We supply machine builders with handling robots for warehouse and assembly lines.
They need a floor-standing six-axis handling robot with a tote gripper, to move loaded totes between racks and a conveyor.

1. Volume is 400 a year. It is a middle-priced product: cost matters, but so does uptime.
2. It carries 175 kg at the tool flange, gripper included, with the wrist centre up to 2,675 mm from the upright turning axis.
3. Totes are 600 x 400 mm, 480 mm high and up to 90 kg, and travel level. They have ribbed sides and a stacking foot 12 mm high, set in 20 mm. Each tote's code must be read.
4. It serves surfaces 300 to 1,800 mm above the floor, with the tote's centre 2,400 mm from the turning axis. A tote that has been set down must be moved on by at least 150 mm.
5. Stations may stand anywhere on a full circle. It turns loaded at 90 degrees a second or more, and moves four totes a minute over two shifts.
6. It returns to a taught place within 0.5 mm.
7. If power or air fails, neither arm nor tote may drop. Service staff must be able to free any one axis with the drives off.
8. It stands on a floor area of 1,000 x 1,000 mm, on M20 anchors, and weighs at most 1,700 kg complete.
9. Builders will fit other tools: the flange is ISO 9409-1-125-6-M10.
10. Supply is 400 V three-phase, 14 kW at most, and air at 6 bar. Our separate cabinet plugs in through two size 24 B connectors.
11. It works in dry, dusty halls at 5 to 40 °C, without washing down. ISO 10218-1 applies.
12. The maker is a general machine works with machining, sheet metal, welding, painting and assembly. Its suppliers offer castings, forgings, extrusions, mouldings, gears, springs, heat treatment, plating, circuit boards and catalogue parts.

The designer's answer:

**Design decisions**

1. **Getting the wrist above the top shelf.** The tote's underside hangs 622 mm below the flange, and the flange 240 mm below the wrist centre. The wrist therefore works 1,162 to 2,662 mm above the floor. The tote's centre lies 438 mm ahead of axis 6, so the wrist is 1,962 mm out. I put the shoulder 320 mm forward and 650 mm up, with a lower arm of 1,125 mm and a forearm of 1,220 mm set 160 mm above the elbow. Reach is 320 + 1,125 + √(1,220² + 160²) = 2,675 mm. With the base on the floor, the top shelf needs √(1,642² + 2,012²) = 2,597 mm from the shoulder, and the arm gives 2,355. A 520 mm steel riser cuts the need to 2,219 mm.

2. **A shoulder that can't hold the load alone.** With its centre under the wrist, the payload puts 175 × 9.81 × 2.355 = 4.0 kN m on axis 2. A full tote's centre lies 438 mm further out and adds 0.4. With the arm's own weight I estimate 9.7 kN m. A 35 N m motor through 236:1 at 85% gives 7.0 kN m, so it would fail unaided. A larger motor and reducer would be heavier and would draw more from a 14 kW supply. I add a spring balancer behind the shoulder instead, pulling on a pin 150 mm from the axis. At full lean its 36 kN acts at 142 mm and takes 5.1 kN m. At the worst angle the drive keeps about 5.3 kN m. Three nested springs share the can, with alternate hands so that neighbours can't lock.

3. **Wrist motors at the elbow.** Each weighs about 9 kg. At the wrist, three would add 27 × 9.81 × 1.23 = 326 N m to axis 3, which already holds an estimated 3.9 kN m of its 4.0 kN m rating. So they sit above the elbow, on the back of its gearbox, and three nested shafts run through the forearm.

4. **A thin shaft inside two others.** The outer tube is 60 mm across, the middle one 40 and the centre shaft 18. Held only by its front bearing and the motor's coupling, about 930 mm apart and free to tilt in both, the centre shaft would whirl near 2,500 rpm, below its 3,000. Two needle bearings inside the middle shaft cut the span to 733 mm and raise that to about 4,100 rpm. Bevel pairs turn the drives across the wrist, and three spur gears lead axis 6 round the bend.

5. **Torque and speed at each axis.** All six have cycloidal reducers with their own main bearings. One arcminute of play at full reach is already 0.8 mm, which rules out ordinary gearboxes.
   - Axis 1: 4.0 kN m rated. Its total ratio is 40 × 116/26 = 178, so 3,000 rpm gives 101 degrees a second. It carries no gravity torque.
   - Axis 2: 5.3 of 7.0 kN m.
   - Axis 3: an estimated 3.9 of 4.0 kN m. That is too close to call: it has to be worked out from weighed parts, and a larger reducer fitted if it grows.
   - Axes 4 and 5: about 0.5 of 0.95 kN m with the tote level.
   - Axis 6: 0.6 kN m, with no gravity torque while the tote is level.

   The reducers' tilting loads are still to be checked against their makers' ratings.

6. **A full circle that still has an end.** A fixed stop would take its own width out of 360 degrees. A dog under the turret therefore tips a swinging lever against a steel crush ring, which leaves 181 degrees each way. Ring and brake absorb an estimated 4.5 kJ, against 4.3 kJ at top speed. Polyurethane buffers end axes 2 and 3. Rings and buffers are renewed after a crash. ISO 10218-1 has them stop the axis without its brake, but the ring alone takes 2.9 kJ. Rings and buffers must be enlarged to take the whole energy; their sizes and the loads on the castings have to be worked out.

7. **Holding a 90 kg tote while it swings.** At 100 degrees a second and full reach, the tote pulls outward with 90 × 1.745² × 3.11 = 850 N. Friction pads alone would have to carry its weight too, √(883² + 850²) = 1,226 N in all, so a ledge on each jaw goes 18 mm under the step of the foot. The 50 mm cylinders clamp with 1,050 N, and at a friction of 0.6 the pads hold 2 × 1,050 × 0.6 = 1,260 N, which would leave almost no margin without the ledges. A lever and two links make the jaws move equally. After release, a fork pushes the tote on by 190 mm. At a friction of 0.4 this takes 350 N of the 750 N available.

8. **Iron, aluminium and plate.** Base, turret, lower arm, elbow, forearm and wrist are sand-cast ductile iron. At 400 a year patterns pay, while welded boxes would need many seams and machining as well. Machined faces get 3 mm of stock. The lower arm is hollow with 12 mm walls: filling its void of about 198 x 141 x 750 mm would add 150 kg. The tilting housing is A356, because it sits at the end of the arm. The gripper's frame and jaws are laser-cut 5052 plate, welded, with their seats milled afterwards. The fork is folded from 5 mm of the same plate, 8 mm inside its bends, as 6 could crack it. Its blade stands 203 mm ahead of the cheeks and would buckle there at π² × 70,000 × 2,083 / (4 × 203²) = 8,700 N; the cylinder pushes with 750.

9. **Lines through turning joints.** Two 32 mm trunks and the leads of motors 1 and 2 rise through a 70 mm bore in axis 1. The trunks go on inside the lower arm and bow over axis 3. The tool lines run outside the forearm, so the builder can change them.

**What is made, what is bought**
- Riser: S235 plate, welded, its top faced afterwards.
- Gears: 16MnCr5, hobbed and case-hardened, with bores and bearing seats ground. The flanks stay as hobbed.
- Shafts: turned from 42CrMo4, and the centre one from hardened shafting.
- Balancer springs: coiled, with ends ground; peened and preset outside.
- Covers: laser-cut steel, or machined aluminium.
- Bought: motors with brakes and encoders, reducers, bearings, lapped bevel pairs, rails, cylinders, valves and code reader.

**From riser to gripper**
1. Join turret, reducer 1 and base, and bolt them to the riser over two dowels.
2. Fit reducer 2, its motor and the lower arm.
3. Close the balancer in a press and hang it with the arm upright, where its force has almost no lever.
4. Fit elbow, forearm and outer shaft, then the wrist and middle shaft while the gearbox is open. The motor plate, centre shaft and motors follow.
5. Fit the tilting housing, and shim each bevel gear to its gauged distance.
6. Set the zeros, draw in the harness, close the covers, grease, and add the gripper.

In service, fresh grease enters each gear room at a nipple and leaves at a plug. The encoder cell is changed from outside.

**Against the brief**
The model that follows still lacks the larger end stops, which hold up its release.
- Volume: to be tested, though the processes suit 400 a year. Cost: not costed. Uptime: not shown, the lives of reducers, bearings and springs have to be worked out for this duty.
- Reach 2,675 mm: met.
- Payload 175 kg: not shown until axis 3 is settled. Gripper and full tote come to an estimated 82 + 90 = 172 kg. With fork and cheeks of steel, the gripper's pieces would add up to 86 kg, and a 90 kg tote leaves 85. In 5052 plate the two weigh 2.2 kg instead of 6.4, which brings the gripper to 82 and leaves 3 for its hoses. It has to be weighed with them, and lightened if it passes 85.
- Tote size and code reading: provided for, to be tested.
- Heights: met, 2,219 of 2,355 mm. Moving on: met, 190 mm.
- Full circle: met, 2 × 181 = 362 degrees. Turning speed: met, 101 degrees a second. Four totes a minute over two shifts: to be tested.
- Return within 0.5 mm: to be tested.
- Power or air failure: spring-applied brakes hold 50 × 236 = 11.8 kN m on axis 2 and 9.5 on axis 3; check valves keep the jaws shut. To be tested.
- Freeing one axis: provided for, by six recessed buttons in the base, fed with 24 V from the cabinet. A loaded arm must be propped first. As a prop can be forgotten, and a brake held open would then drop the arm, the board opens those of axes 2 to 6 for only 0.1 s in each second. In that time a tote falls at most about 9.81 × 0.1² / 2 = 0.05 m, and an estimated 0.04 m more until the brake has stopped it. The pulse has to be set by the brakes' measured opening and closing times, as a slow brake might not open in 0.1 s.
- Floor area: met, 900 x 820 mm. M20 anchors: provided for, by eight 22 mm holes; the pull on them has yet to be worked out. Mass: met by estimate, 1,450 to 1,530 kg.
- Tool flange (six M10 on 125 mm), two size 24 B connectors, 400 V and air at 6 bar: met.
- 14 kW: to be tested. The motors' ratings add up to 22.5 kW, so the cabinet must limit them.
- Dust and temperature: to be tested. Gear rooms and motors are sealed; base and lower arm are not.
- ISO 10218-1: missed by the end stops, the rest to be tested.

**Trade-offs and open points**
- With the full load tipped on its side, axes 3 to 5 pass their rated torque by about a fifth. The buyer has yet to say whether other tools will tip it; if so, these axes need larger drives.
- Outside tool lines limit axis 4 to 90 degrees and axis 6 to 180 degrees each way.
- Springs worked to full lean in every cycle last an estimated 300,000 cycles, about four months of this duty. Strokes between upright and 80 degrees should stay under the fatigue limit, and the brief's surfaces need only about 42. Work beyond 80 stays open: it needs springs with less stress, or a renewal interval that the buyer agrees to.
- The turret's leg may see 235 MPa with axes 1 and 2 both at peak torque, close to the yield of common ductile iron. The turret is therefore cast in EN-GJS-500-14, whose 400 MPa yield gives 400 / 235 = 1.7. This needs testing first. The 1.7 covers yield only: the leg's fatigue under repeated starts must be worked out before release, and its walls thickened if they fall short.

design.py (build123d, millimetres) builds the pieces and their assembly, and ends with product, the parts list, where each made piece names the folder of its shop programs. Its other words: bodies: what moves as one, the first standing still; joins: how the copies of a body hold; joints: a tree, each at 0 in the pose drawn; stops: copies that meet at the end of a range; loops: pins that close a linkage; couples: gears, screws, belts and cables; followers: pushed along until they touch; springs: their two ends; cables: drawn only; order: each copy with the way it comes from, and how far; show: about six seconds of the product at work; stands: false if it is held, hung or bolted down; mounted: what a wall, door or bench holds; pushed: stays until it is moved on; yearly: how many are made in a year; spec: the ratings, loads, sizes and flows of such a product; drives: what moves each axis; tools: tool points with their payload. Part 1 of 7:

FILE: design.py
"""Six-axis handling robot, 175 kg at 2675 reach, on its riser, with a tote gripper.

Each link has its own frame: x forward, y to the robot's left (the far side), z up or along the link.
"""
import functools
import math
from typing import NamedTuple

from build123d import *


UP, DOWN, FORE, AFT, FAR, NEAR = (0, 0, 1), (0, 0, -1), (1, 0, 0), (-1, 0, 0), (0, 1, 0), (0, -1, 0)
DRILL_POINT, JIG_POINT = 140, 118  # carbide drills on the machines, twist drills in a jig


class Holes(NamedTuple):
    """Drilled holes. out points out of the metal; a tapped hole has its thread's length; sink is a counterbore (d, depth)."""
    out: tuple
    at: list
    d: float
    depth: float
    thread: float = 0
    sink: tuple = ()
    pitch: float = 0
    reamed: bool = False
    point: float = DRILL_POINT


class Bore(NamedTuple):
    """A milled round recess with a flat floor and a lead-in; rough is the hole that is there before."""
    out: tuple
    at: tuple
    d: float
    depth: float
    rough: float = 0
    lead: float = 1


class DowelSlot(NamedTuple):
    """The milled seat of a second dowel of diameter d. It points at the first dowel, so it clocks the piece and leaves their distance free."""
    out: tuple
    first: tuple
    at: tuple
    d: float
    depth: float


class Facing(NamedTuple):
    """A machined flat: round (d) or oblong (w, h); hole is what is open in its middle."""
    out: tuple
    at: tuple
    size: tuple
    hole: float = 0


class Keyway(NamedTuple):
    """A keyway on the +x side of a shaft of diameter d, with its middle at z."""
    d: float
    z: float
    key: tuple


class Gear(NamedTuple):
    module: float
    teeth: int
    start: float
    end: float


class Servo(NamedTuple):
    """A servo motor's catalogue sizes; lengths run back from the flange."""
    frame: float
    circle: float
    screw: float
    spigot: float
    shaft: float
    shaft_l: float
    key: tuple
    flange_t: float
    stator_l: float
    brake_l: float
    length: float
    cap: float
    socket: float
    socket_at: float


class Reducer(NamedTuple):
    """A cycloidal reducer's catalogue sizes; z = 0 is the face on which its case is bolted."""
    flange: float
    flange_t: float
    pilot: float
    pilot_l: float
    body_end: float
    output: float
    back: float
    front: float
    bore: float
    case_holes: Holes
    output_holes: Holes
    input: list
    grease_ways: tuple = ()


class Spring(NamedTuple):
    """A balancer spring; step is how far its seats lie ahead of the outer one's, in the plate and in the can."""
    wire: float
    outside: float
    coils: float
    step: float
    hand: str


class Rail(NamedTuple):
    """A profile rail's catalogue sizes, and those of its carriage."""
    width: float
    height: float
    pitch: float
    screw: int
    sink: tuple
    top: float
    block: tuple
    taps: Holes


class Stop(NamedTuple):
    """Two buffers back to back on a boss of the lower arm: the height of their axis, their radius and plane, the angles of their middles, and the boss's face."""
    hub: float
    r: float
    y: float
    angles: tuple
    face: float


class Screws(NamedTuple):
    """A set of like screws, and where their heads bear."""
    d: int
    length: int
    places: list
    button: bool = False


def polar(r, angle):
    return r * math.cos(math.radians(angle)), r * math.sin(math.radians(angle))


def on(axis, level, points):
    """Points (u, v) on a face across an axis: (y, z) across X, (x, z) across Y, (x, y) across Z."""
    return [{"X": (level, u, v), "Y": (u, level, v), "Z": (u, v, level)}[axis] for u, v in points]


def circle(d, angles, centre=(0, 0)):
    """Points on a bolt circle, at the angles given."""
    return [(centre[0] + polar(d / 2, a)[0], centre[1] + polar(d / 2, a)[1]) for a in angles]


def spaced(count, start=0):
    return [start + 360 * k / count for k in range(count)]


def grid(us, vs):
    return [(u, v) for u in us for v in vs]


def both_sides(half):
    """An outline that is symmetric about its first axis, from one half."""
    return half + [(p[0], -p[1], *p[2:]) for p in reversed(half)]


def seat_tap(place):
    """The M6 tap in the seat of a buffer or a crush ring."""
    return Holes(tuple(Plane(place).z_dir), [tuple(place.position)], 6, 16, 13, point=JIG_POINT)


def dowel_seats(out, places, d, depth):
    """A reamed hole and a slot, in the piece that is set over two dowels."""
    return [Holes(out, places[:1], d, depth, reamed=True), DowelSlot(out, *places, d, depth)]


# ---------------------------------------------------------------- axes and pose
RISER_H = 520
SHOULDER_X, SHOULDER_Z = 320, 650
ARM_L, ELBOW_UP, FOREARM_L, FLANGE_L = 1125, 160, 1220, 240
LEAN_BACK, LEAN_FORWARD, ELBOW_RAISE, ELBOW_LOWER = 60, 93, 110, 80
OVERRUN = 1.5  # degrees from the end of the controller's range to the buffers of axes 2 and 3
BASE_TURN, GRIPPER_TURN, LEAN, DROOP = 10, 10, 11, 13  # degrees: base and gripper against the arm's plane, lower arm from upright, forearm below level

# ---------------------------------------------------------------- shop standards
STOCK = 3  # machining stock on castings
DRAFT, CAST_R = 1.5, 5  # degrees of draft, and the radius of a casting's edges
LEAD = 0.5  # lead-in chamfer
EDGE_BREAK = 0.3  # on the cut edges of plates that a hand meets; not drawn
TIGHT = 0.02  # interference of a press fit
SEAT, FINE_SEAT = TIGHT / 2, TIGHT / 4  # on the radius of a bearing seat: m5, and k5 on the small ones
PLAY, PILOT_PLAY = 0.05, 0.15  # clearance of a spigot or a sliding seat, and of a large reducer's pilots
END_FLOAT = 1  # at the second bearing of a shaft or joint, so that only the first locates it
BACKLASH, MITRE_LASH = 0.15, 0.04  # off each tooth of a hobbed and of a lapped gear
PITCH = {3: 0.5, 4: 0.7, 5: 0.8, 6: 1, 8: 1.25, 10: 1.5, 12: 1.75, 16: 2, 20: 2.5}  # ISO 261 coarse
CLEAR = {3: 3.4, 4: 4.5, 5: 5.5, 6: 6.6, 8: 9, 10: 11, 12: 13.5, 16: 17.5, 20: 24}  # ISO 273
HEADS = {3: (5.5, 2.5), 4: (7, 3), 5: (8.5, 4), 6: (10, 5), 8: (13, 6), 10: (16, 8), 12: (18, 10), 16: (24, 14), 20: (30, 17)}  # ISO 4762: head, key
SINK = {5: (10, 5.5), 6: (11, 6.5), 8: (15, 8.5), 10: (18, 10.5), 12: (20, 13)}  # DIN 974 counterbores
KEY_5, KEY_6, KEY_10 = (5, 5, 16, 3, 2.3), (6, 6, 18, 3.5, 2.8), (10, 8, 50, 5, 3.3)  # DIN 6885: width, height, length, depth in shaft, in hub
BEARING_6002, BEARING_6202, BEARING_6204, BEARING_6007 = (15, 32, 9), (15, 35, 11), (20, 47, 14), (35, 62, 14)  # bore, outside, width
BEARING_6810, BEARING_6812, BEARING_6816, BEARING_6820 = (50, 65, 7), (60, 78, 10), (80, 100, 10), (100, 125, 13)
BEARING_22208, NEEDLE_BEARING = (40, 80, 28), (18, 24, 16)  # both sealed
CIRCLIP_15, CIRCLIP_32, CIRCLIP_35, CIRCLIP_80 = (14.3, 1, 2.2, 3.3), (33.7, 1.2, 3.2, 6.6), (37, 1.5, 3.4, 7), (83.5, 2.5, 7, 10)  # DIN 471, 472: groove, thickness, width, gap
GROOVE_32, GROOVE_35 = 1.3, 1.6  # DIN 472 groove widths
SHIM_T, SHIM_15, SHIM_26, SHIM_35 = 1, (15.1, 21), (26, 31.8), (35.1, 45)  # DIN 988 packs, made up in steps of 0.05 and drawn as one ring
TUBE_SEAL, TRUNNION_SEAL = (80, 100, 10), (80, 95, 8)  # DIN 3760
CAN_BUSH, GUIDE_BUSH = (50, 55, 20), (40, 44, 50)  # ISO 3547
O_RING_CORD, O_RING_GROOVE = 3, (2.4, 4)  # groove depth, width
FACE_CORD, FACE_GROOVE = 2.4, (1.9, 3)  # O-rings between flat faces, squeezed 21%
NIPPLE_D, PLUG_D = 10, 20  # DIN 71412 M10x1, DIN 908 M20x1.5
SCREW_PLUGS = {NIPPLE_D: (1, 8, 14, 3, 5), PLUG_D: (1.5, 14, 25, 4, 10)}  # DIN 908: pitch, length, collar, its height, socket
TAPER_PLUG_L, GREASE_WAY_D = 8, 8  # DIN 906 M10x1
GLAND_D, GLAND = 40, (14, 53, 46, 32, 50, 9.5)  # EN 62444: thread's length, spanner, height, bore, locknut's spanner and height
AIR_INLET_D, AIR_INLET = 22, (16, 27, 30, 12, 27, 6)  # a bulkhead coupling, likewise
BUFFER = (50, 40, 50)  # width, depth, length
BUFFER_HOLE = Holes(UP, [(0, 0, BUFFER[2])], CLEAR[6], BUFFER[2] + 1, sink=(11, BUFFER[2] - 10))
ZERO_PLATE, ZERO_NOTCH = (22, 12, 2), (2, 5)
WASHER_20, LOCKNUT_6 = (21, 37, 3), (10, 5.2, 9.4, 7)  # ISO 7089; ISO 7040: spanner, hexagon's height, collar, height in all
TOOL_PIN, BRACKET_PIN, PLATE_PIN = (10, 50), (12, 50), (8, 24)  # ISO 2338 m6 dowels
SLOT_PLAY, SLOT_TRAVEL = 0.02, 2  # what a dowel's slot is wider and longer than the dowel
TRUNK_D, BUNDLE_D, PAIR_D = 32, 26, 20  # a trunk, the three tool lines, and a motor's two leads
CLIP_REACH, CLIP_W, CLIP_BAND, CLIP_TAB, CLIP_END = {TRUNK_D: 27, BUNDLE_D: 24, PAIR_D: 24}, 20, 3, 2, 7.5  # DIN 3016 clips: from the screw to the cable's middle, width, lined band, tab and its end
RING_LUG = (6.4, 12, 1, 18)  # DIN 46234: hole, ring, thickness, reach

MAIN_MOTOR = Servo(180, 200, 12, 114.3, 35, 70, KEY_10, 18, 122, 172, 220, 100, 30, 148)
WRIST_MOTOR = Servo(110, 130, 8, 95, 19, 40, KEY_6, 12, 140, 190, 240, 80, 22, 112)
SPIGOT_L, SOCKET_L, SIGNAL_SOCKET, PLUG_NUT_L = 9, 20, 18, 12
MAIN_PLUG, WRIST_PLUG, SIGNAL_PLUG = (30, 92, 80), (22, 28, 62), (18, 30, 50)  # thread, socket to bend, bend to cable

# ---------------------------------------------------------------- riser
RISER_TOP, RISER_FOOT, RISER_WALL_T = (740, 660, 28), (900, 820, 20), 10
RISER_SKIM, RISER_MIDDLE = 2, 480  # the top is faced after welding, flat within 0.2, all but its middle under the base's hollow
RISER_INSET = 12
RISER_WALL_H = RISER_H - RISER_TOP[2] - RISER_FOOT[2]
RISER_OPENING = (600, 520)
RISER_VENT = 200
ANCHORS = grid((-410, 410), (-370, 0, 370)) + grid((0,), (-370, 370))
ANCHOR_D = 22
RISER_FIXTURE_HOLES = Holes(UP, on("Z", RISER_FOOT[2], grid((-325, 325), (-200, 200))), CLEAR[6], RISER_FOOT[2] + 4)  # inside the walls
RISER_TIE_HOLES = Holes(UP, on("Z", RISER_TOP[2] + RISER_SKIM, circle(RISER_MIDDLE - 50, spaced(4, 45))), CLEAR[6], RISER_TOP[2] + 6)  # hold it down while it is milled
FOOT_BOLTS = both_sides([(-325, 255), (-185, 268), (205, 268), (290, 165)])
RISER_TAPS = Holes(UP, on("Z", RISER_TOP[2], FOOT_BOLTS), 20, RISER_TOP[2] + 6, RISER_TOP[2] + 5)
FOOT_DOWELS, FOOT_DOWEL_DEPTH = [(-222, -262), (318, 110)], 26
RISER_PIN_SEATS = Holes(UP, on("Z", RISER_TOP[2], FOOT_DOWELS), BRACKET_PIN[0], RISER_TOP[2] + 4, reamed=True)

# ---------------------------------------------------------------- base
FOOT_T, BASE_PARTING, BASE_H, DECK_Z, DECK_T = 35, 30, 207, 160, 25
FOOT_OUTLINE = both_sides([(-358, 292, 30), (-185, 297, 200), (232, 297, 45), (328, 180, 45), (350, 80, 20)])
BASE_OUTSIDE = [(0, BASE_PARTING), (286, BASE_PARTING), (284, 44, 20), (243, 106, 60), (238, 190, 14), (222, BASE_H, 6), (0, BASE_H)]  # r, z, radius
BASE_WELL = [(0, DECK_Z + 6), (196, DECK_Z + 6, 5), (200, BASE_H - 2), (202, BASE_H), (0, BASE_H)]
BASE_INSIDE = [(0, -2 * STOCK), (266, -2 * STOCK), (264, 42, 14), (227, 100, 50), (224, DECK_Z - DECK_T - STOCK, 14), (0, DECK_Z - DECK_T - STOCK)]
BOX_REAR, BOX_FRONT, BOX_W, BOX_H, BOX_WALL = -412, -250, 440, 182, 12
BOX_WINDOW = (372, 96)
BOX_MID = (BASE_PARTING + BOX_H) / 2
NOSE_BLOCK = (345, 150, 128)  # front, width, top
MARK_ANGLE, MARK_R, MARK_PAD = -92, 251, (56, 52)  # zero marks of axis 1, seen in the turret's frame
CABLE_TUBE_D, TUBE_FLANGE, TUBE_L = 80, (98, 8), 220
CABLE_TUBE = [(35, 0, 2), (TUBE_FLANGE[0] / 2 - PLAY, 0, LEAD), (TUBE_FLANGE[0] / 2 - PLAY, TUBE_FLANGE[1], LEAD), (CABLE_TUBE_D / 2, TUBE_FLANGE[1]), (CABLE_TUBE_D / 2, TUBE_L, 2), (35, TUBE_L, 2)]  # r, z, chamfer
STOP_CAP_X, STOP_CAP_T, STOP_SEAT, STOP_BOSS = 280, 14, (40, 30), (60, 62)  # it blanks the seat for a pin of its own diameter, which meets the dog and narrows axis 1
STOP_CAP = [(CLEAR[12] / 2, 0), (35, 0, LEAD), (35, STOP_CAP_T, 3), (CLEAR[12] / 2, STOP_CAP_T)]
DOG, DOG_NOTCH, DOG_SHOULDERS = (58, 38, 48), (3, 2), [(-70, 42), (-35, -22, 8), (35, -22, 8), (70, 42)]  # cast with the turret
DOG_AT = polar(MARK_R + 4, MARK_ANGLE)
MARK_LINE = [(*polar(r, MARK_ANGLE - BASE_TURN), BASE_H - 4) for r in (MARK_R - 11, MARK_R + 16)]

# The end stop of axis 1, on the far side: the turret's dog tips a lever over against a crush ring, which leaves it 181 degrees each way
# A ring bears the drive's peak torque (47 kN) and gives way at 80 kN. Flattened by 25 mm it takes 2.9 kJ, and the brake 1.6 kJ over those 9 degrees; top speed at full reach brings 4.3 kJ. It is then renewed.
SWING_AT, SWING_L, SWING_RADII, SWING_T, SWING_ANGLE = (-DOG_AT[0], 238, 100), 134, (30, 20), 20, 27
SWING_FLANK = SWING_ANGLE - math.degrees(math.asin((SWING_RADII[0] - SWING_RADII[1]) / SWING_L))
SWING_BLOCK, SWING_BLOCK_Y = [(56, -50, 12), (150, 30, 30), (166, 105, 8)], (160, 276)  # half its outline, from the pivot
SWING_BOSSES = ((60, 186), (100, 222))  # inside the base: diameter, face; they run up into the deck, which feeds them
CRUSH_D, CRUSH_BORE, CRUSH_L, CRUSH_ARM, CRUSH_ROOM = 55, 30, 50, 110, 40  # arm: up the lever's flank; room: what the flattened ring takes below its middle
CRUSH_RING = [(CRUSH_BORE / 2, -CRUSH_L / 2, LEAD), (CRUSH_D / 2, -CRUSH_L / 2, LEAD), (CRUSH_D / 2, CRUSH_L / 2, LEAD), (CRUSH_BORE / 2, CRUSH_L / 2, LEAD)]
CRUSH_HOLE = Holes(FORE, [(CRUSH_D / 2, 0, 0)], CLEAR[6], CRUSH_D + 1, sink=(11, CRUSH_D - 10))
SWING_PIN_D, SWING_PLAY, SWING_SEAT = 30, 1.5, (25, 8)
SWING_BUSH = [(CLEAR[16] / 2, 1 - SWING_SEAT[1]), (SWING_SEAT[0] / 2 - PLAY / 2, 1 - SWING_SEAT[1], LEAD), (SWING_SEAT[0] / 2 - PLAY / 2, 0), (SWING_PIN_D / 2 - 0.2, 0, LEAD), (SWING_PIN_D / 2 - 0.2, SWING_T + SWING_PLAY),
              (22, SWING_T + SWING_PLAY), (22, SWING_T + SWING_PLAY + 6, 1), (CLEAR[16] / 2, SWING_T + SWING_PLAY + 6)]
CRUSH_Y = SWING_PLAY - LEAD + SWING_T / 2
CRUSH_SEATS = [Pos(SWING_AT) * Rot(0, way * SWING_FLANK, 0) * Plane((way * (SWING_RADII[0] + CRUSH_D), CRUSH_Y, CRUSH_ARM), FAR, (-way, 0, 0)).location for way in (-1, 1)]  # on the cheeks; z points at the lever
OUTLET_1_ANGLE, OUTLET_1_R, OUTLET_1_Z = 30, 156, 147  # spent grease leaves reducer 1 through the deck

# connector plate, board and plugs
PLATE = (428, 140, 4)  # its u runs to the robot's right, v up
SOCKET_PLACES, SOCKET_CUTOUT, SOCKET_SCREWS, SOCKET_BODY = grid((-20,), (28, -28)), (112, 35), grid((-65, 65), (-16, 16)), (140, 43, 28, 5)  # size 24 B heavy-duty housings: power, signal
BOARD, BOARD_U, BOARD_POSTS, POST_H = (110, 80, 1.6), 120, grid((-49, 49), (-34, 34)), 12
BUTTONS, BUTTON_HOLE = grid((-37.5, -22.5, -7.5, 7.5, 22.5, 37.5), (24,)), 8
CELL_AT, CELL, CELL_FLOOR, CELL_CAP_D = (-132, 28), (14.5, 50.5), -36, 20  # an ER14505 cell, changed from outside under a screw cap
CELL_HOLDER_D, CELL_HOLDER_L, CELL_THREAD_L, CELL_NUT = 22, 46, 16, (27, 5)
CELL_HOLDER = [(0, -CELL_HOLDER_L), (9.5, -CELL_HOLDER_L, 1), (9.5, -CELL_THREAD_L), (CELL_HOLDER_D / 2, -CELL_THREAD_L), (CELL_HOLDER_D / 2, 0), (14, 0), (14, 3, LEAD), (CELL_CAP_D / 2, 3), (CELL_CAP_D / 2, 9, LEAD), (7.5, 9),
               (7.5, CELL_FLOOR), (0, CELL_FLOOR)]
CELL_CAP = [(CELL_CAP_D / 2, 3), (13, 3), (13, 18, 2), (0, 18), (0, CELL_FLOOR + CELL[1]), (CELL_CAP_D / 2, CELL_FLOOR + CELL[1])]
BOARD_PLUGS = [(-44, -18), (-8, -31), (44, -18), (34, -32)]  # 24 V for release, brakes, encoders, cell
POST_HOLES = Holes(UP, [(BOARD_U + u, v, PLATE[2]) for u, v in BOARD_POSTS], CLEAR[3], PLATE[2] + 1)
AIR_INLET_U, EARTH_STUD_U = -165, -110
PLATE_SCREWS = grid((-203, -70, 70, 203), (-60, 60))
SOCKET_TAPS = Holes(UP, [(u + du, v + dv, PLATE[2]) for u, v in SOCKET_PLACES for du, dv in SOCKET_SCREWS], 4, PLATE[2] + 3, PLATE[2] + 2)


# ---------------------------------------------------------------- reducers
# The mitre gears of reducers 5 and 6 and of the cross shafts slide on to their keys by hand: no press works against a bearing, and they come off again to change a shim.
MITRE_R, BIG_MITRE_R = 7.5 - PLAY / 2, 17.5 - PLAY / 2


def clip_groove(start, stop, r=7.5 + FINE_SEAT):
    """The corners of a circlip's groove in a 15 mm seat."""
    return [(r, start), (CIRCLIP_15[0] / 2, start), (CIRCLIP_15[0] / 2, stop), (r, stop)]


CASE_1_D, CASE_1_ANGLES, CASE_1_TURN = 420, [a + s for a in spaced(6) for s in (-10, 0, 10)], MARK_ANGLE + 15
CASE_1 = circle(CASE_1_D, CASE_1_ANGLES)
OUTPUT_1, CASE_2, OUTPUT_2 = circle(270, spaced(12, 15)), circle(384, spaced(16, 11.25)), circle(196, spaced(12, 15))
CASE_3, OUTPUT_3 = circle(286, spaced(20, 9)), circle(170, spaced(10, 18))
CASE_4, OUTPUT_4 = circle(208, spaced(12, 15)), circle(146, [a + s for a in (90, 270) for s in (-30, -10, 10, 30)])
CASE_5, OUTPUT_5 = circle(198, spaced(12, 15)), circle(130, spaced(8, 22.5))
CASE_6, OUTPUT_6 = circle(170, spaced(8, 22.5)), circle(102, spaced(12, 15))
GEAR_SCREWS, COVER_5_SCREWS = circle(130, spaced(6)), circle(170, spaced(6))
REDUCER_1 = Reducer(456, 28, 376, 12, 85, 340, -2, 100, 110, Holes(UP, on("Z", 28, CASE_1), CLEAR[12], 30), Holes(UP, on("Z", 100, OUTPUT_1), 16, 36, 32),
                    [(43, -16), (75 - PLAY / 2, -16, LEAD), (75 - PLAY / 2, -3), (55, -3), (55, 39), (65, 39), (65, 59), (43, 59)], [polar(OUTLET_1_R, -OUTLET_1_ANGLE)])
REDUCER_2 = Reducer(408, 30, 340, 30, 62, 300, -30, 75, 56, Holes(UP, on("Z", 30, CASE_2), CLEAR[12], 32, sink=SINK[12]), Holes(UP, on("Z", 75, OUTPUT_2), 16, 36, 32),
                    [(17.5, -60), (28, -60), (28, 12.5), (38, 12.5), (38, 32.5), (0, 32.5), (0, 0), (17.5, 0)], grid((0,), (-55, 55)))
REDUCER_3 = Reducer(310, 25, 255, 35, 50, 230, -35, 60, 56, Holes(UP, on("Z", 25, CASE_3), CLEAR[12], 27, sink=SINK[12]), Holes(UP, on("Z", 60, OUTPUT_3), 16, 34, 30),
                    [(17.5, -62), (28, -62), (28, 2.5), (38, 2.5), (38, 22.5), (0, 22.5), (0, -2), (17.5, -2)], grid((0,), (-47, 47)))
REDUCER_4 = Reducer(226, 20, 190, 30, 88, 170, -30, 100, 72, Holes(UP, on("Z", 20, CASE_4), CLEAR[8], 22), Holes(UP, on("Z", 100, OUTPUT_4), 10, 26, 22),
                    [(27.5, -50), (36, -50), (36, 25), (46, 25), (46, 45), (24, 45), (24, -16), (27.5, -16)])
REDUCER_5 = Reducer(216, 16, 180, 28, 38, 160, -34, 36, 44, Holes(UP, on("Z", 16, CASE_5), CLEAR[8], 18), Holes(UP, on("Z", 36, OUTPUT_5), CLEAR[10], 72, sink=(18, 14)),
                    [(0, -72), (BIG_MITRE_R, -72, LEAD), (BIG_MITRE_R, -40), (22, -40), (22, -9), (32, -9), (32, 11), (0, 11)])
REDUCER_6 = Reducer(190, 16, 146, 14, 34, 125, -14, 44, 24, Holes(UP, on("Z", 16, CASE_6), CLEAR[8], 18), Holes(UP, on("Z", 44, OUTPUT_6), 8, 22, 18),
                    [(0, -47), (MITRE_R, -47, LEAD), *clip_groove(-44.6, -43.5, MITRE_R), (MITRE_R, -20), (12, -20), (12, 5), (22, 5), (22, 25), (0, 25)])
SLEEVE_TAPS = Holes(DOWN, on("Z", -16, GEAR_SCREWS), 8, 13, 13)
CASE_5_TAPS = Holes(UP, on("Z", REDUCER_5.body_end, COVER_5_SCREWS), 5, 14, 11)
INPUT_5_KEYS, INPUT_6_KEYS = [Keyway(35, -50.5, KEY_6)], [Keyway(15, -32, KEY_5)]
RATIOS = {1: 40, 2: 236, 3: 190, 4: 48, 5: 49, 6: 80}  # of the reducers alone

BASE_CUTS = [
    Facing(DOWN, (-4, 0, 0), (716, 600), 500),
    DECK_HOLES := Holes(DOWN, on("Z", DECK_Z - DECK_T - STOCK, OUTPUT_1), CLEAR[16], DECK_T + 12, sink=(28, STOCK)),
    Bore(UP, (0, 0, DECK_Z + 6), REDUCER_1.output, 6, CABLE_TUBE_D - 2 * STOCK),
    Bore(UP, (0, 0, DECK_Z), TUBE_FLANGE[0], TUBE_FLANGE[1], CABLE_TUBE_D - 2 * STOCK),
    BASE_BOLT_HOLES := Holes(UP, on("Z", FOOT_T + 2, FOOT_BOLTS), CLEAR[20], FOOT_T + 6, sink=(40, 2)),
    BASE_JACK_TAPS := Holes(UP, on("Z", FOOT_T + 2, both_sides([(-255, 262), (245, 215)])), 8, FOOT_T + 8, FOOT_T + 6),  # jacking screws
    DECK_JACK_TAPS := Holes(UP, on("Z", DECK_Z, circle(190, spaced(4, 45))), 8, DECK_T + 10, DECK_T + 7),  # to press the reducer off
    *dowel_seats(DOWN, on("Z", 0, FOOT_DOWELS), BRACKET_PIN[0], FOOT_DOWEL_DEPTH),
    Bore(UP, (STOP_CAP_X, 0, NOSE_BLOCK[2]), *STOP_SEAT),
    STOP_CAP_TAP := Holes(UP, [(STOP_CAP_X, 0, NOSE_BLOCK[2] - STOP_SEAT[1])], 12, 24, 20),
    SWING_TAP := Holes(FAR, [SWING_AT], 16, 41, 37),
    SWING_SPOT := Holes(FAR, [SWING_AT], *SWING_SEAT, reamed=True, point=JIG_POINT),
    *(CRUSH_TAPS := [seat_tap(place) for place in CRUSH_SEATS]),
    OUTLET_1_TAP := Holes((*polar(1, OUTLET_1_ANGLE), 0), [(*polar(241, OUTLET_1_ANGLE), OUTLET_1_Z)], NIPPLE_D, 241 - OUTLET_1_R + 3, 13, pitch=1, point=JIG_POINT),
    OUTLET_1_WAY := Holes(UP, [(*polar(OUTLET_1_R, OUTLET_1_ANGLE), DECK_Z)], GREASE_WAY_D, DECK_Z - OUTLET_1_Z, point=JIG_POINT),
    BASE_CLIP_TAP := Holes(DOWN, [(-186, 0, DECK_Z - DECK_T - STOCK)], 8, 28, 25),
    PLATE_TAPS := Holes(AFT, on("X", BOX_REAR, [(u, BOX_MID + v) for u, v in PLATE_SCREWS]), 6, 18, 13),
    EARTH_TAP := Holes(AFT, [(BOX_FRONT, 60, 144)], 6, 18, 14),
]

# ---------------------------------------------------------------- turret
SKIRT_Z, SKIRT_D, FLOOR_Z, FLOOR_T, CROWN_Z = 260, 464, 335, 22, 365
FLOOR_OUTLINE = [(-310, 200, 40), (-318, -55, 200), (-230, -200, 200), (-110, -305, 120), (255, -305, 25), (372, -118, 10), (372, 15, 10), (215, 140, 150), (30, 242, 30), (-215, 242, 60)]
TURRET_DOME = [(0, SKIRT_Z - STOCK), (SKIRT_D / 2, SKIRT_Z - STOCK), (SKIRT_D / 2 + 3, FLOOR_Z - FLOOR_T - 8, 8), (SKIRT_D / 2 + 14, FLOOR_Z - FLOOR_T + 1), (200, FLOOR_Z - 1), (110, 352, 60), (82, 356, 4), (78, CROWN_Z, 4), (0, CROWN_Z)]
CHAMBER_D, CHAMBER_TOP, CROWN_BORE, TUBE_SEAL_Z = 370, 312, 90, 333
CROWN_SEAT = 17 + END_FLOAT  # the centre gear's bearing slides in it, as the reducer locates the gear
CENTRE_GEAR, PINION_1 = Gear(3, 116, 0, 30), Gear(3, 26, 0, 34)
MOTOR_1_ANGLE = MARK_ANGLE - 15
MOTOR_1_AT = polar(3 * (CENTRE_GEAR.teeth + PINION_1.teeth) / 2, MOTOR_1_ANGLE)
MOTOR_1_Z, CENTRE_GEAR_Z, PINION_1_Z = 472, 273, 275
PEDESTAL = [(0, SKIRT_Z - STOCK), (62, SKIRT_Z - STOCK, 8), (76, FLOOR_Z - FLOOR_T + 2), (84, FLOOR_Z - 1), (72, FLOOR_Z + 16, 16), (72, 425, 20), (90, 442, 6), (91, MOTOR_1_Z - 18), (0, MOTOR_1_Z - 18)]
PEDESTAL_BORE, PEDESTAL_FLOOR, MOTOR_PAD = 100, 273, (186, 22)
PINION_PIN_D, PINION_PIN_SEAT = 25, PEDESTAL_FLOOR - SKIRT_Z  # the free ends of the two long pinions run on such pins
PINION_PIN = [(0, 0), (PINION_PIN_D / 2 + TIGHT, 0, LEAD), (PINION_PIN_D / 2 + TIGHT, PINION_PIN_SEAT), (BEARING_6204[0] / 2, PINION_PIN_SEAT), (BEARING_6204[0] / 2, PINION_PIN_SEAT + 17, 1.5), (0, PINION_PIN_SEAT + 17)]
RING_2_D, RING_2_Y, COWL_D, COWL_Y, COWL_BORE, MOTOR_2_Y = 410, (-35, 15), 360, -110, 324, -60
LEG_OUTLINE = [(160, FLOOR_Z - 8), (349, FLOOR_Z - 8), (474, 560), (SHOULDER_X, SHOULDER_Z), (142, 625), (160, 500, 200)]
LEG_RECESS = [(176, FLOOR_Z + 4, 6), (338, FLOOR_Z + 4, 6), (420, 490, 8), (176, 490, 6)]
LEG_ROOMS = ([(176, FLOOR_Z, 8), (336, FLOOR_Z, 8), (426, 500, 8), (176, 500, 8)], [(176, FLOOR_Z, 8), (336, FLOOR_Z, 8), (384, 424, 8), (176, 450, 8)])
LEG_PADS = [(222, 372, 36, 62), (312, 372, 36, 62), (192, 452, 24, 60), (268, 442, 90, 76)]  # x, z, width, height
LEG_SLOT, LEG_PORTS, COWL_FLOOR = (267, 374, 36, 54), grid((248, 288), (424, 456)), 516
LEG_PRINT_AT, LEG_PRINT_D = (225, 395), 50  # the core's print; small and round, as the leg's far wall carries the shoulder
WALL_SIDE = [(165, FLOOR_Z - 2), (165, 745), (-10, 762, 200), (-290, 726, 150), (-400, 690, 40), (-400, 560, 60), (-300, 470, 120), (-300, FLOOR_Z - 2)]
EAR_FACE = 105
WALL_PLAN = [(165, -30), (-20, -30, 120), (-215, EAR_FACE, 120), (-410, EAR_FACE), (-410, 144), (-203, 144, 80), (-8, 10, 160), (165, 10)]
WALL_ARCH = [(-125, FLOOR_Z - 10), (112, FLOOR_Z - 10), (112, 560, 70), (-50, 560, 70), (-125, 470, 80)]
WALL_BROW, BROW_Z = [(-190, 95), (-22, -48, 60), (150, -48), (150, -20), (-15, -20)], (716, 744)
WALL_BLOCK = (38, -22, 752, 112, 68, 80)  # centre and size
WALL_WEB, WALL_WEB_Z = [(84, -22, 8), (141, -104, 8), (185, -104, 8), (185, -22, 8)], (640, 748)  # from the block to the cowl
EAR_BOSSES, EAR_BOSS_SIZE = grid((-372,), (668, 580)), (32, 6)  # for a fork-lift pocket: diameter, height
TRUNNION_X, TRUNNION_Z, CAN_Y, EAR_GAP, EAR_T, EAR_BOSS, EAR_RECESS = -265, 635, 300, 306, 42, 110, (112, 14)
EAR_Y, PIVOT_SCREWS = CAN_Y - EAR_GAP / 2, circle(80, spaced(4, 45))
PIVOT_BORE, EAR_RELIEF = 64, 3  # the can runs between the pins' shoulders, clear of the bracket's cast face

# The arm let down on a buffer presses it with 20 kN on axis 2 and 18 kN on axis 3: 10 MPa, which shortens it by a quarter. Squeezed by 30 mm in a crash it takes 0.9 kJ, and is then renewed.
# From the end of the range to there the brakes take 1.1 and 0.9 kJ more than the weight adds; at top speed and full reach the axes bring 1.9 and 0.9 kJ.
FOOT_STOP, HEAD_STOP = Stop(0, 234, 35, (78, 102), 22), Stop(ARM_L, 217, 158, (-100, -75), 142)
SHOULDER_LUG, SHOULDER_LUG_Y = [(-26, 0), (26, 0), (26, 20), (-10, 100), (-26, 100)], (-14, 52)  # outward from the buffer's middle, and back from its face
SHOULDER_WEB = [(385, 405), (488, 474), (525, 552), (440, 590)]  # carries the front lug


def buffer_seats(stop):
    """Where two buffers stand on their boss, in the arm's frame: x points away from the axis, z at the lug that each meets."""
    return [Pos(0, stop.y, stop.hub) * Rot(0, -angle, 0) * Plane((stop.r, 0, -way * BUFFER[2] / 2), FORE, (0, 0, way)).location for way, angle in zip((-1, 1), stop.angles)]


def ear_cuts(out, y):
    """The seat of one of the balancer's pivot pins, from the outer face of its ear."""
    floor = y - out[1] * EAR_RECESS[1]
    return [Bore(out, (TRUNNION_X, y, TRUNNION_Z), *EAR_RECESS, PIVOT_BORE - 2 * STOCK, 0),
            Bore(out, (TRUNNION_X, floor, TRUNNION_Z), PIVOT_BORE, EAR_T - EAR_RECESS[1] + 1, PIVOT_BORE - 2 * STOCK),
            Holes(out, on("Y", floor, [(TRUNNION_X + u, TRUNNION_Z + v) for u, v in PIVOT_SCREWS]), 6, 19, 15)]


BRACKET_Z, BRACKET_PAD = 350, (-95, 196, 214, 88)
BRACKET_BOLTS, BRACKET_DOWELS = grid((-175, -95, -15), (174, 218)), grid((-188, -2), (196,))
CLIP_POST_H, SHORT_POST_H = 100, 70  # the long post holds the trunks between axes 1 and 2
CLIP_POST, SHORT_POST = ([(CLEAR[8] / 2, 0), (r, 0, LEAD), (r, h, LEAD), (CLEAR[8] / 2, h)] for r, h in ((12.5, CLIP_POST_H), (10, SHORT_POST_H)))
SHOULDER_LUGS = [Pos(SHOULDER_X, 0, SHOULDER_Z) * Rot(0, lean, 0) * place for lean, place in zip((LEAN_FORWARD + OVERRUN, -LEAN_BACK - OVERRUN), buffer_seats(FOOT_STOP))]
DOG_LINE = [(DOG_AT[0], DOG_AT[1] + way * (DOG[1] / 2 + 3), SKIRT_Z - DOG[2]) for way in (-1, 1)]
J2 = (SHOULDER_X, SHOULDER_Z)
TURRET_CUTS = [
    Facing(DOWN, (0, 0, SKIRT_Z), (SKIRT_D + 2,), CHAMBER_D),
    Bore(DOWN, (0, 0, SKIRT_Z), REDUCER_1.pilot, REDUCER_1.pilot_l + 1, CHAMBER_D),
    Bore(DOWN, (0, 0, CHAMBER_TOP), BEARING_6820[1], CROWN_SEAT, CROWN_BORE),
    Bore(DOWN, (0, 0, CHAMBER_TOP + CROWN_SEAT), 117, TUBE_SEAL_Z - CHAMBER_TOP - CROWN_SEAT, CROWN_BORE, 0),
    Bore(DOWN, (0, 0, TUBE_SEAL_Z), TUBE_SEAL[1], TUBE_SEAL[2] + 1, CROWN_BORE),
    Holes(DOWN, on("Z", SKIRT_Z, circle(CASE_1_D, [CASE_1_TURN + a for a in CASE_1_ANGLES])), 12, 30, 25),
    PINION_1_SEAT := Holes(UP, [(*MOTOR_1_AT, PEDESTAL_FLOOR)], PINION_PIN_D, PINION_PIN_SEAT + 4, reamed=True),
    Facing(UP, (*MOTOR_1_AT, MOTOR_1_Z), (MOTOR_PAD[0] + 4,) * 2, PEDESTAL_BORE),
    Bore(UP, (*MOTOR_1_AT, MOTOR_1_Z), MAIN_MOTOR.spigot, SPIGOT_L + 1, PEDESTAL_BORE),
    MOTOR_1_TAPS := Holes(UP, on("Z", MOTOR_1_Z, circle(MAIN_MOTOR.circle, spaced(4, 45), MOTOR_1_AT)), 12, 28, 26),
    BRACKET_SEAT := Facing(UP, (*BRACKET_PAD[:2], BRACKET_Z), (BRACKET_PAD[2] + 4, BRACKET_PAD[3] + 2)),
    BRACKET_TAPS := Holes(UP, on("Z", BRACKET_Z, BRACKET_BOLTS), 16, 30, 26.5),
    BRACKET_PIN_SEATS := Holes(UP, on("Z", BRACKET_Z, BRACKET_DOWELS), BRACKET_PIN[0], 24, reamed=True),
    CLIP_POST_TAPS := Holes(UP, on("Z", FLOOR_Z, [(153, 143), (95, -190)]), 8, FLOOR_T + 6, FLOOR_T + 4),
    FLOOR_TAPS := Holes(UP, on("Z", FLOOR_Z, [(-275, -60), (-270, 185), (120, -275), (240, -270), (270, 60)]), 8, FLOOR_T + 6, FLOOR_T + 4),  # hold the casting while it is milled
    Facing(FAR, (SHOULDER_X, RING_2_Y[1], SHOULDER_Z), (RING_2_D + 4,), REDUCER_2.pilot - 2 * STOCK),
    Bore(FAR, (SHOULDER_X, RING_2_Y[1], SHOULDER_Z), REDUCER_2.pilot, REDUCER_2.pilot_l + 1, REDUCER_2.pilot - 2 * STOCK),
    Holes(FAR, on("Y", RING_2_Y[1], [(SHOULDER_X + u, SHOULDER_Z + v) for u, v in CASE_2]), 12, 52, 28),
    Facing(FAR, (TRUNNION_X, EAR_Y, TRUNNION_Z), (EAR_BOSS + 4,)),
    *(EAR_CUTS := ear_cuts(NEAR, EAR_Y - EAR_T)),
    Facing(NEAR, (SHOULDER_X, MOTOR_2_Y, SHOULDER_Z), (250,), MAIN_MOTOR.spigot - 2 * STOCK),
    Bore(NEAR, (SHOULDER_X, MOTOR_2_Y, SHOULDER_Z), MAIN_MOTOR.spigot, SPIGOT_L + 1, MAIN_MOTOR.spigot - 2 * STOCK),
    Holes(NEAR, on("Y", MOTOR_2_Y, circle(MAIN_MOTOR.circle, spaced(4, 45), J2)), 12, 29, 24),
    LEG_TAPS := Holes(NEAR, on("Y", COWL_Y + 4, [(222, 362), (312, 362), (192, 472), (192, 434)]), 8, 26, 23),
    *(WALL_TAPS := [Holes(NEAR, on("Y", EAR_FACE - rise, points), 8, 45 + rise, 43 + rise) for points, rise in ((grid((-262,), (485, 445)), 0), (EAR_BOSSES, EAR_BOSS_SIZE[1]))]),
    NIPPLE_2_TAP := Holes(NEAR, [(SHOULDER_X, MOTOR_2_Y + 8, SHOULDER_Z + 142)], NIPPLE_D, 32, 9, pitch=1),
    NIPPLE_1_TAP := Holes(NEAR, [(MOTOR_1_AT[0], MOTOR_1_AT[1] - 74, 378)], NIPPLE_D, 28, 12, (18, 3), 1),
    DRAIN_1_TAP := Holes(NEAR, [(MOTOR_1_AT[0] - 30, MOTOR_1_AT[1] - 78, 293)], PLUG_D, 44, 18, (28, 2), 1.5),
    FILL_1_TAP := Holes(NEAR, [(145, -262, 293)], PLUG_D, 24, 18, (28, 2), 1.5),  # keeps the vent plug while grease is changed
]

# ---------------------------------------------------------------- balancer, its inside
CRANK_R = 150


def crank_aim(lean):
    """From the can's pivot to the crank pin: how far, and how many degrees up."""
    aim = Vector(*J2) - Vector(*polar(CRANK_R, -lean)) - Vector(TRUNNION_X, TRUNNION_Z)
    return aim.length, math.degrees(math.atan2(aim.Y, aim.X))


CRANK_REACH, CAN_RISE = crank_aim(LEAN)
CAN_REAR, CAN_SEAT, CAN_NOSE, CAN_BORE = -125, 283, 349, 252  # along the can, from the trunnions
CAN_OUTSIDE = [(142, CAN_REAR - STOCK), (142, -104, 4), (138, -98, 4), (138, 246, 40), (141, 264, 40), (141, 305, 26), (62, 316, 25), (44, CAN_NOSE + STOCK)]
ROD_D, ROD_THREAD, ROD_PITCH, ROD_RELIEF, ROD_FLATS, GUIDE_D = 40, 24, 2, (21, 4), (32, 18, 17), GUIDE_BUSH[1]  # flats: across, width, middle
CAN_BOSS_D, CAN_BOSS_Y = 90, EAR_GAP / 2 - 0.3
LID_T, LID_D, LID_VENT = 6, 284, 8
LID_SCREWS = circle(268, spaced(8, 22.5))
CAN_CUTS = [
    Facing(DOWN, (0, 0, CAN_REAR), (LID_D + 6,), CAN_BORE),
    LID_TAPS := Holes(DOWN, on("Z", CAN_REAR, LID_SCREWS), 6, 18, 14),
    Facing(UP, (0, 0, CAN_NOSE), (110,), GUIDE_D - 2 * STOCK),
    Bore(UP, (0, 0, CAN_NOSE), GUIDE_D, CAN_NOSE - CAN_SEAT + 1, GUIDE_D - 2 * STOCK),
    *[Facing(out, (0, out[1] * CAN_BOSS_Y, 0), (CAN_BOSS_D + 4,)) for out in (NEAR, FAR)],
    *[Bore(out, (0, out[1] * CAN_BOSS_Y, 0), CAN_BUSH[1], CAN_BUSH[2] + 1) for out in (NEAR, FAR)],
]
PLATE_AT = -555  # rear face of the spring plate, from the middle of the eye
# The springs (123 N/mm together) pull 13.5 kN with the arm upright and 36 kN at full lean: 1.7 kN m at 30 degrees, 3.7 at 60 and 5.1 at 93.
# Their shear stress runs from 320 to 850 MPa at most over the whole stroke, and by 170 between upright and 45 degrees: right for hot-coiled bar that is shot-peened and preset (EN 13906-1).
# Peening and presetting are done outside, as the shop has no machine for them; the ends are ground.
SPRINGS = {"Outer": Spring(24, 244, 5.5, 0, "right"), "Middle": Spring(19, 188, 7, 6, "left"), "Inner": Spring(15, 142, 9.5, 12, "right")}
SPRING_GRADE = "54SiCrV6, hardened and tempered, 1700 MPa"  # EN 10089
SPRING_FREE, SPRING_SEAT, SPRING_HUB = 500, 12, 48
SPRING_FITTED = round(CAN_SEAT - CRANK_REACH - PLATE_AT - SPRING_SEAT, 2)
SPRING_SPIGOTS = [spring.outside / 2 - spring.wire - 1 for spring in SPRINGS.values()]  # the plate holds each spring by its inside, the can by its outside
SPRING_PLATE = [(36, 0, LEAD), (123, 0, 1), *[corner for outer, r, spring in zip([123, *SPRING_SPIGOTS], SPRING_SPIGOTS, SPRINGS.values()) for corner in ((outer, SPRING_SEAT + spring.step, 1), (r, SPRING_SEAT + spring.step))],
                (SPRING_SPIGOTS[-1], SPRING_HUB, 4), (ROD_THREAD / 2 + 0.25, SPRING_HUB, LEAD), (ROD_THREAD / 2 + 0.25, 30, LEAD), (36, 30)]
CAN_STEPS = [corner for outer, inner in zip(list(SPRINGS.values()), list(SPRINGS.values())[1:]) for corner in ((inner.outside / 2 + 1.5, CAN_SEAT + outer.step), (inner.outside / 2 + 1.5, CAN_SEAT + inner.step))]
EYE_D, EYE_W, EYE_L, EYE_SHANK = 112, 40, 85, 50
ROD_L = -PLATE_AT - EYE_L - SPRING_HUB  # between its shoulders
ROD_ENDS = (-46, ROD_L + 32)
ROD = [(0, ROD_ENDS[0]), (ROD_THREAD / 2, ROD_ENDS[0], 1.5), (ROD_THREAD / 2, -ROD_RELIEF[1]), (ROD_RELIEF[0] / 2, -ROD_RELIEF[1]), (ROD_RELIEF[0] / 2, 0), (ROD_D / 2 - PLAY / 2, 0, LEAD), (ROD_D / 2 - PLAY / 2, ROD_L, LEAD),
       (ROD_RELIEF[0] / 2, ROD_L), (ROD_RELIEF[0] / 2, ROD_L + ROD_RELIEF[1]), (ROD_THREAD / 2, ROD_L + ROD_RELIEF[1]), (ROD_THREAD / 2, ROD_ENDS[1], 1.5), (0, ROD_ENDS[1])]
ROD_NUT = (36, 24)  # ISO 10512 M24x2: across flats, height
EYE_CUTS = [
    Bore(UP, (0, 0, EYE_W / 2), BEARING_22208[1], EYE_W / 2 + BEARING_22208[2] / 2),
    Bore(UP, (0, 0, -BEARING_22208[2] / 2), 72, EYE_W / 2 - BEARING_22208[2] / 2 + 0.5, lead=0),
    EYE_TAP := Holes(AFT, [(-EYE_L, 0, 0)], ROD_THREAD, 39, 35.5, pitch=ROD_PITCH),
    EYE_GRUB := Holes(FAR, [(18 - EYE_L, EYE_SHANK / 2, 0)], 8, 21, 18),  # locks the rod
]
EYE_GROOVE = (BEARING_22208[2] / 2, BEARING_22208[2] / 2 + 2.65)
PIN_Y = 277  # face of the crank boss
PIN_HEAD = CAN_Y + BEARING_22208[2] / 2 - PIN_Y
PIN_R, PIN_COLLAR_R, PIN_GROOVE = 20 + TIGHT, 23.5, (36, -36.5, -27.5)  # head and spacer clear the bearing's seals; the set screw's tip lies in the groove
EYE_SPACER = [(20 + PLAY, 0, LEAD), (PIN_COLLAR_R, 0), (PIN_COLLAR_R, PIN_HEAD - BEARING_22208[2]), (20 + PLAY, PIN_HEAD - BEARING_22208[2], LEAD)]
CRANK_PIN = [(0, -48), (PIN_R, -48, 1), (PIN_R, PIN_GROOVE[1]), (PIN_GROOVE[0] / 2, PIN_GROOVE[1]), (PIN_GROOVE[0] / 2, PIN_GROOVE[2]), (PIN_R, PIN_GROOVE[2]), (PIN_R, PIN_HEAD), (PIN_COLLAR_R, PIN_HEAD), (PIN_COLLAR_R, PIN_HEAD + 8, 1), (0, PIN_HEAD + 8)]
PIN_TAP = Holes(UP, [(0, 0, PIN_HEAD + 8)], 12, 28, 22)  # for the puller
PIVOT_L, PIVOT_FLANGE_T = EAR_T - EAR_RECESS[1] + CAN_BUSH[2], 10
PIVOT_PIN = [(0, -PIVOT_L), (CAN_BUSH[0] / 2 - PLAY / 2, -PIVOT_L, 1), (CAN_BUSH[0] / 2 - PLAY / 2, CAN_BUSH[2] - PIVOT_L), (PIVOT_BORE / 2 - PLAY / 2, CAN_BUSH[2] - PIVOT_L, LEAD), (PIVOT_BORE / 2 - PLAY / 2, 0),
             (52, 0, LEAD), (52, PIVOT_FLANGE_T, 1), (0, PIVOT_FLANGE_T)]
PIVOT_HOLES = Holes(UP, on("Z", PIVOT_FLANGE_T, PIVOT_SCREWS), CLEAR[6], PIVOT_FLANGE_T + 1, sink=SINK[6])
BRACKET_T, BRACKET_BEAM, BRACKET_FAR = 32, (244, 55), CAN_Y + EAR_GAP / 2 + EAR_T  # foot, where it thickens and to what, and the far ear
BRACKET_EAR = [(-200, BRACKET_Z + 10), (8, BRACKET_Z + 10), (8, BRACKET_Z + 50, 20), (TRUNNION_X + 50, TRUNNION_Z + 105, 72), (TRUNNION_X - 125, TRUNNION_Z + 10, 72), (-200, 470, 100)]

BRACKET_CUTS = [
    Facing(DOWN, (BRACKET_PAD[0], (153 + BRACKET_FAR) / 2, BRACKET_Z), (214, BRACKET_FAR - 150)),
    BRACKET_HOLES := Holes(UP, on("Z", BRACKET_Z + BRACKET_T + 2, BRACKET_BOLTS), CLEAR[16], BRACKET_T + 6, sink=(28, 2)),
    *dowel_seats(UP, on("Z", BRACKET_Z + BRACKET_T + 2, BRACKET_DOWELS), BRACKET_PIN[0], BRACKET_T + 6),
    *ear_cuts(FAR, BRACKET_FAR),
]

# ---------------------------------------------------------------- lower arm
ARM_PARTING, ARM_WALL, ARM_RIM, ARM_CORNER = 215, 12, (26, 8), 16
ARM_ROWS = [  # z, rear, front, near face, far face
    (60, -186, 186, 62, 266), (130, -160, 174, 62, 266), (200, -130, 152, 63, 267), (270, -114, 124, 67, 268), (350, -112, 111, 79, 269), (450, -111, 110, 94, 271), (560, -110, 112, 109, 273),
    (670, -110, 115, 125, 276), (780, -116, 118, 148, 279), (870, -131, 121, 168, 281), (950, -150, 123, 184, 283), (1020, -163, 124, 192, 284), (1090, -166, 125, 193, 285)]
FOOT_D, FOOT_Y, FOOT_FLOOR, FOOT_OPENING = 410, (50, 272), 118, 224
HEAD_D, HEAD_Y, HEAD_FLOOR, HEAD_OPENING = 346, (181, 292), 257, 204
RING_3_Y = (110, 175)
FOOT_SEAT, HEAD_SEAT = RING_2_Y[1] + REDUCER_2.front, RING_3_Y[1] + REDUCER_3.front
ARM_FOOT = [(0, FOOT_SEAT + 6), (75, FOOT_SEAT + 6, 3), (80, FOOT_SEAT - 6), (176, FOOT_SEAT - 6, 4), (178, FOOT_Y[0], 3), (FOOT_D / 2 - 4, FOOT_Y[0], 6), (FOOT_D / 2, ARM_PARTING), (FOOT_D / 2 - 2, FOOT_Y[1] - 3, 18), (134, FOOT_Y[1] - 3, 2), (132, FOOT_Y[1] + STOCK), (0, FOOT_Y[1] + STOCK)]  # r, y, radius
ARM_HEAD = [(0, HEAD_SEAT + 5), (58, HEAD_SEAT + 5, 3), (62, HEAD_SEAT - 6), (157, HEAD_SEAT - 6, 4), (159, HEAD_Y[0], 3), (HEAD_D / 2 - 1, HEAD_Y[0], 4), (HEAD_D / 2, ARM_PARTING), (HEAD_D / 2 - 2, HEAD_Y[1] - 3, 18), (124, HEAD_Y[1] - 3, 2), (122, HEAD_Y[1] + STOCK), (0, HEAD_Y[1] + STOCK)]
STOP_LAND, STOP_LAND_Y = (196, 268, 50, 130), (54, 90)  # the arc that the foot's stop stands on: inner and outer radius, from and to angle
HEAD_LAND, HEAD_TRACK = (12, 872, 130, 40, 156), (248, 179)  # the pad under the head's stop: x, z, width, height, near face; the floor that the elbow's lugs pass over: radius, y
HEAD_LUG = (192, 176, 28, 36, 30)  # on the head's rim: angle, radius, height, width, depth
ARM_PORT, ARM_WINDOW, WINDOW_COVER = (398, 66, 44), (677, 84, 88), (136, 140)
WINDOW_AT, WINDOW_TILT, WINDOW_SCREWS = (6, 121, 677), 9.5, grid((-53, 53), (-55, 55))
ARM_PADS = [(-30, 795, 32, 74, 146), (34, 795, 32, 74, 146), (4, 300, 100, 56, 60)]  # x, z, width, height, near face
CAN_RELIEF = (143, 150, 308, 28)  # where the arm, leaning right back, clears the balancer: radius, from and to along the can, corner
HARNESS_Y, HARNESS_Z, GLANDS_X, GROMMETS_X = 279, 850, (-34, 34), (-26, 26)  # the trunks' ways in and out, on the far side
ARM_SPOT = (26, 2)  # spot faces under the M16 heads
FOOT_COVER_SCREWS, HEAD_COVER_SCREWS = circle(246, [0, 60, 120, 240, 300, 150, 210]), circle(226, spaced(6))
WINDOW_OUT = (0, -math.cos(math.radians(WINDOW_TILT)), math.sin(math.radians(WINDOW_TILT)))
ARM_CUTS = [
    Bore(NEAR, (0, FOOT_SEAT - 6, 0), REDUCER_2.output, 6, 150),
    Bore(NEAR, (0, HEAD_SEAT - 6, ARM_L), REDUCER_3.output, 6, 116),
    Facing(FAR, (0, FOOT_Y[1], 0), (270,), FOOT_OPENING),
    Facing(FAR, (0, HEAD_Y[1], ARM_L), (250,), HEAD_OPENING),
    Bore(FAR, (-CRANK_R, PIN_Y, 0), BEARING_22208[0], 50, BEARING_22208[0] - 2 * STOCK),
    *[Bore(FAR, (x, HARNESS_Y + 2, HARNESS_Z), 64, 2, TRUNK_D, 0) for x in GLANDS_X],
    TRUNK_TAPS := Holes(FAR, on("Y", HARNESS_Y, grid(GLANDS_X, (HARNESS_Z,))), GLAND_D, 17, 15, pitch=1.5),
    CRANK_GRUB := Holes(AFT, [(-FOOT_D / 2, PIN_Y - 32, 0)], 8, 42, 40),  # locks the crank pin
    FOOT_HOLES := Holes(FAR, on("Y", FOOT_FLOOR, OUTPUT_2), CLEAR[16], FOOT_FLOOR - FOOT_SEAT + 2),
    HEAD_HOLES := Holes(FAR, on("Y", HEAD_FLOOR, [(u, ARM_L + v) for u, v in OUTPUT_3]), CLEAR[16], HEAD_FLOOR - HEAD_SEAT + 2),
    *(ARM_SPOTS := [holes._replace(d=ARM_SPOT[0], depth=ARM_SPOT[1]) for holes in (FOOT_HOLES, HEAD_HOLES)]),
    FOOT_GREASE_TAPS := Holes(FAR, on("Y", FOOT_FLOOR, REDUCER_2.grease_ways), NIPPLE_D, 28, 26, pitch=1),
    HEAD_GREASE_TAPS := Holes(FAR, on("Y", HEAD_FLOOR, [(u, ARM_L + v) for u, v in REDUCER_3.grease_ways]), NIPPLE_D, 23, 21, pitch=1),
    FOOT_COVER_TAPS := Holes(FAR, on("Y", FOOT_Y[1], FOOT_COVER_SCREWS), 6, 20, 18),
    HEAD_COVER_TAPS := Holes(FAR, on("Y", HEAD_Y[1], [(u, ARM_L + v) for u, v in HEAD_COVER_SCREWS]), 6, 20, 18),
    Holes(NEAR, on("Y", ARM_PADS[0][4], grid((ARM_PADS[0][0], ARM_PADS[1][0]), (777, 813))), 10, 16, 12),
    Holes(NEAR, on("Y", ARM_PADS[2][4], grid((-19, 27), (ARM_PADS[2][1],))), 8, 16, 12),
    Holes(NEAR, on("Y", STOP_LAND_Y[0], circle(2 * FOOT_STOP.r + 12, (58, 122))), 20, 16, 12),  # for stops that narrow the range
    Holes(NEAR, on("Y", STOP_LAND_Y[0], circle(2 * STOP_LAND[1] - 18, (54, 62, 118, 126))), 5, 11, 8),
    Holes(NEAR, on("Y", FOOT_STOP.face, grid((0,), (234, 249))), 5, 9, 6),  # for the gauge that sets the zero
    Holes(NEAR, on("Y", HEAD_STOP.face, grid((2, 17), (894,))), 5, 9, 6),
    *[seat_tap(place) for stop in (FOOT_STOP, HEAD_STOP) for place in buffer_seats(stop)],
    WINDOW_TAPS := Holes(WINDOW_OUT, [(WINDOW_AT[0] + u, WINDOW_AT[1] + v * WINDOW_OUT[2], WINDOW_AT[2] - v * WINDOW_OUT[1]) for u, v in WINDOW_SCREWS], 6, 27, 25),
]
CRANK_NOTCH = 88
COVER_T, FOOT_COVER_D, HEAD_COVER_D, GROMMET = 2, 264, 244, (40, 32, 48)  # grommet: hole, bore, lips

# ---------------------------------------------------------------- elbow; the gearbox's places are along and about the forearm's axis
RING_3_D, MOTOR_3_Y, ELBOW_WALL_Y = 326, 98, 135
ELBOW_SIDE = [(0, 0), (72, -146), (245, -14, 10), (245, 205), (130, 205, 20), (60, 150, 60), (-20, 150), (-150, 60), (-205, 104, 12), (-226, 58, 12), (-158, 22)]
ELBOW_LUG = [(-10, 150), (-52, 198, 10), (-84, 186, 10), (-112, 112)]
ELBOW_RIB = ((72, -146), (245, -14), 16, -10)  # its two ends, thickness, near edge at the front
WHEEL_TEETH, PINION_TEETH, ELBOW_MODULE, MOTOR_SPREAD = 90, 36, 2, 28
MOTOR_4_ANGLE, MOTOR_5_ANGLE = 90 - MOTOR_SPREAD, 90 + MOTOR_SPREAD
MOTOR_4_AT, MOTOR_5_AT = circle(ELBOW_MODULE * (WHEEL_TEETH + PINION_TEETH), (MOTOR_4_ANGLE, MOTOR_5_ANGLE))
MOTORS_X, GEARBOX_X, GEARBOX_FRONT, GEARBOX_ROOM_END = 95, 120, 245, 216
GEARBOX_D, GEARBOX_ROOM, LOBE_D, LOBE_ROOM, LOBE_ENDS, LOBE_ROOM_ENDS = 216, 194, 112, 88, (200, 238), (187, 214)
STOP_LUG, STOP_LUG_Y = [(-70, 0), (24, 0), (24, 22), (-100, 70)], (132, 176)  # outward from the buffer's middle, and back from its face; the range sets the rear lug apart from the wall's ear
STOP_LUGS = [Rot(0, turn, 0) * Pos(0, 0, -ARM_L) * place for turn, place in zip((ELBOW_RAISE + OVERRUN, -ELBOW_LOWER - OVERRUN), buffer_seats(HEAD_STOP))]
MOTOR_PLATE_OUTLINE = [(-117, 170, 14), (-117, 52, 14), (-106, 30, 30), (-120, 0, 14), (-106, -36, 60), (-80, -94, 14), (-30, -104, 60), (0, -122, 14), (30, -104, 60), (80, -94, 14), (106, -36, 60), (106, 44, 10), (117, 58, 8), (117, 170, 14)]
MOTOR_PLATE_SCREWS = [(0, 158), (-94, 58), (94, 58), *circle(216, (180, 230, 270, 310))]
MOTOR_PLATE_DOWELS, MOTOR_PLATE_SEAL = grid((-108, 108), (78,)), (100, 47, 140)  # the seal runs round the wheels, round the pinions and across between them
FOREARM_FLANGE_D, FOREARM_FLANGE_T, FOREARM_SCREWS = 244, 23, circle(206, spaced(10, 0))
WHEEL_4_SEAT, SPIGOT_GAP = 23, 0.2  # the forearm seats on its flange, and its spigot stops short of the roll wheel's bearing
WRIST_MOTORS_AT = [MOTOR_4_AT, MOTOR_5_AT, (0, 0)]
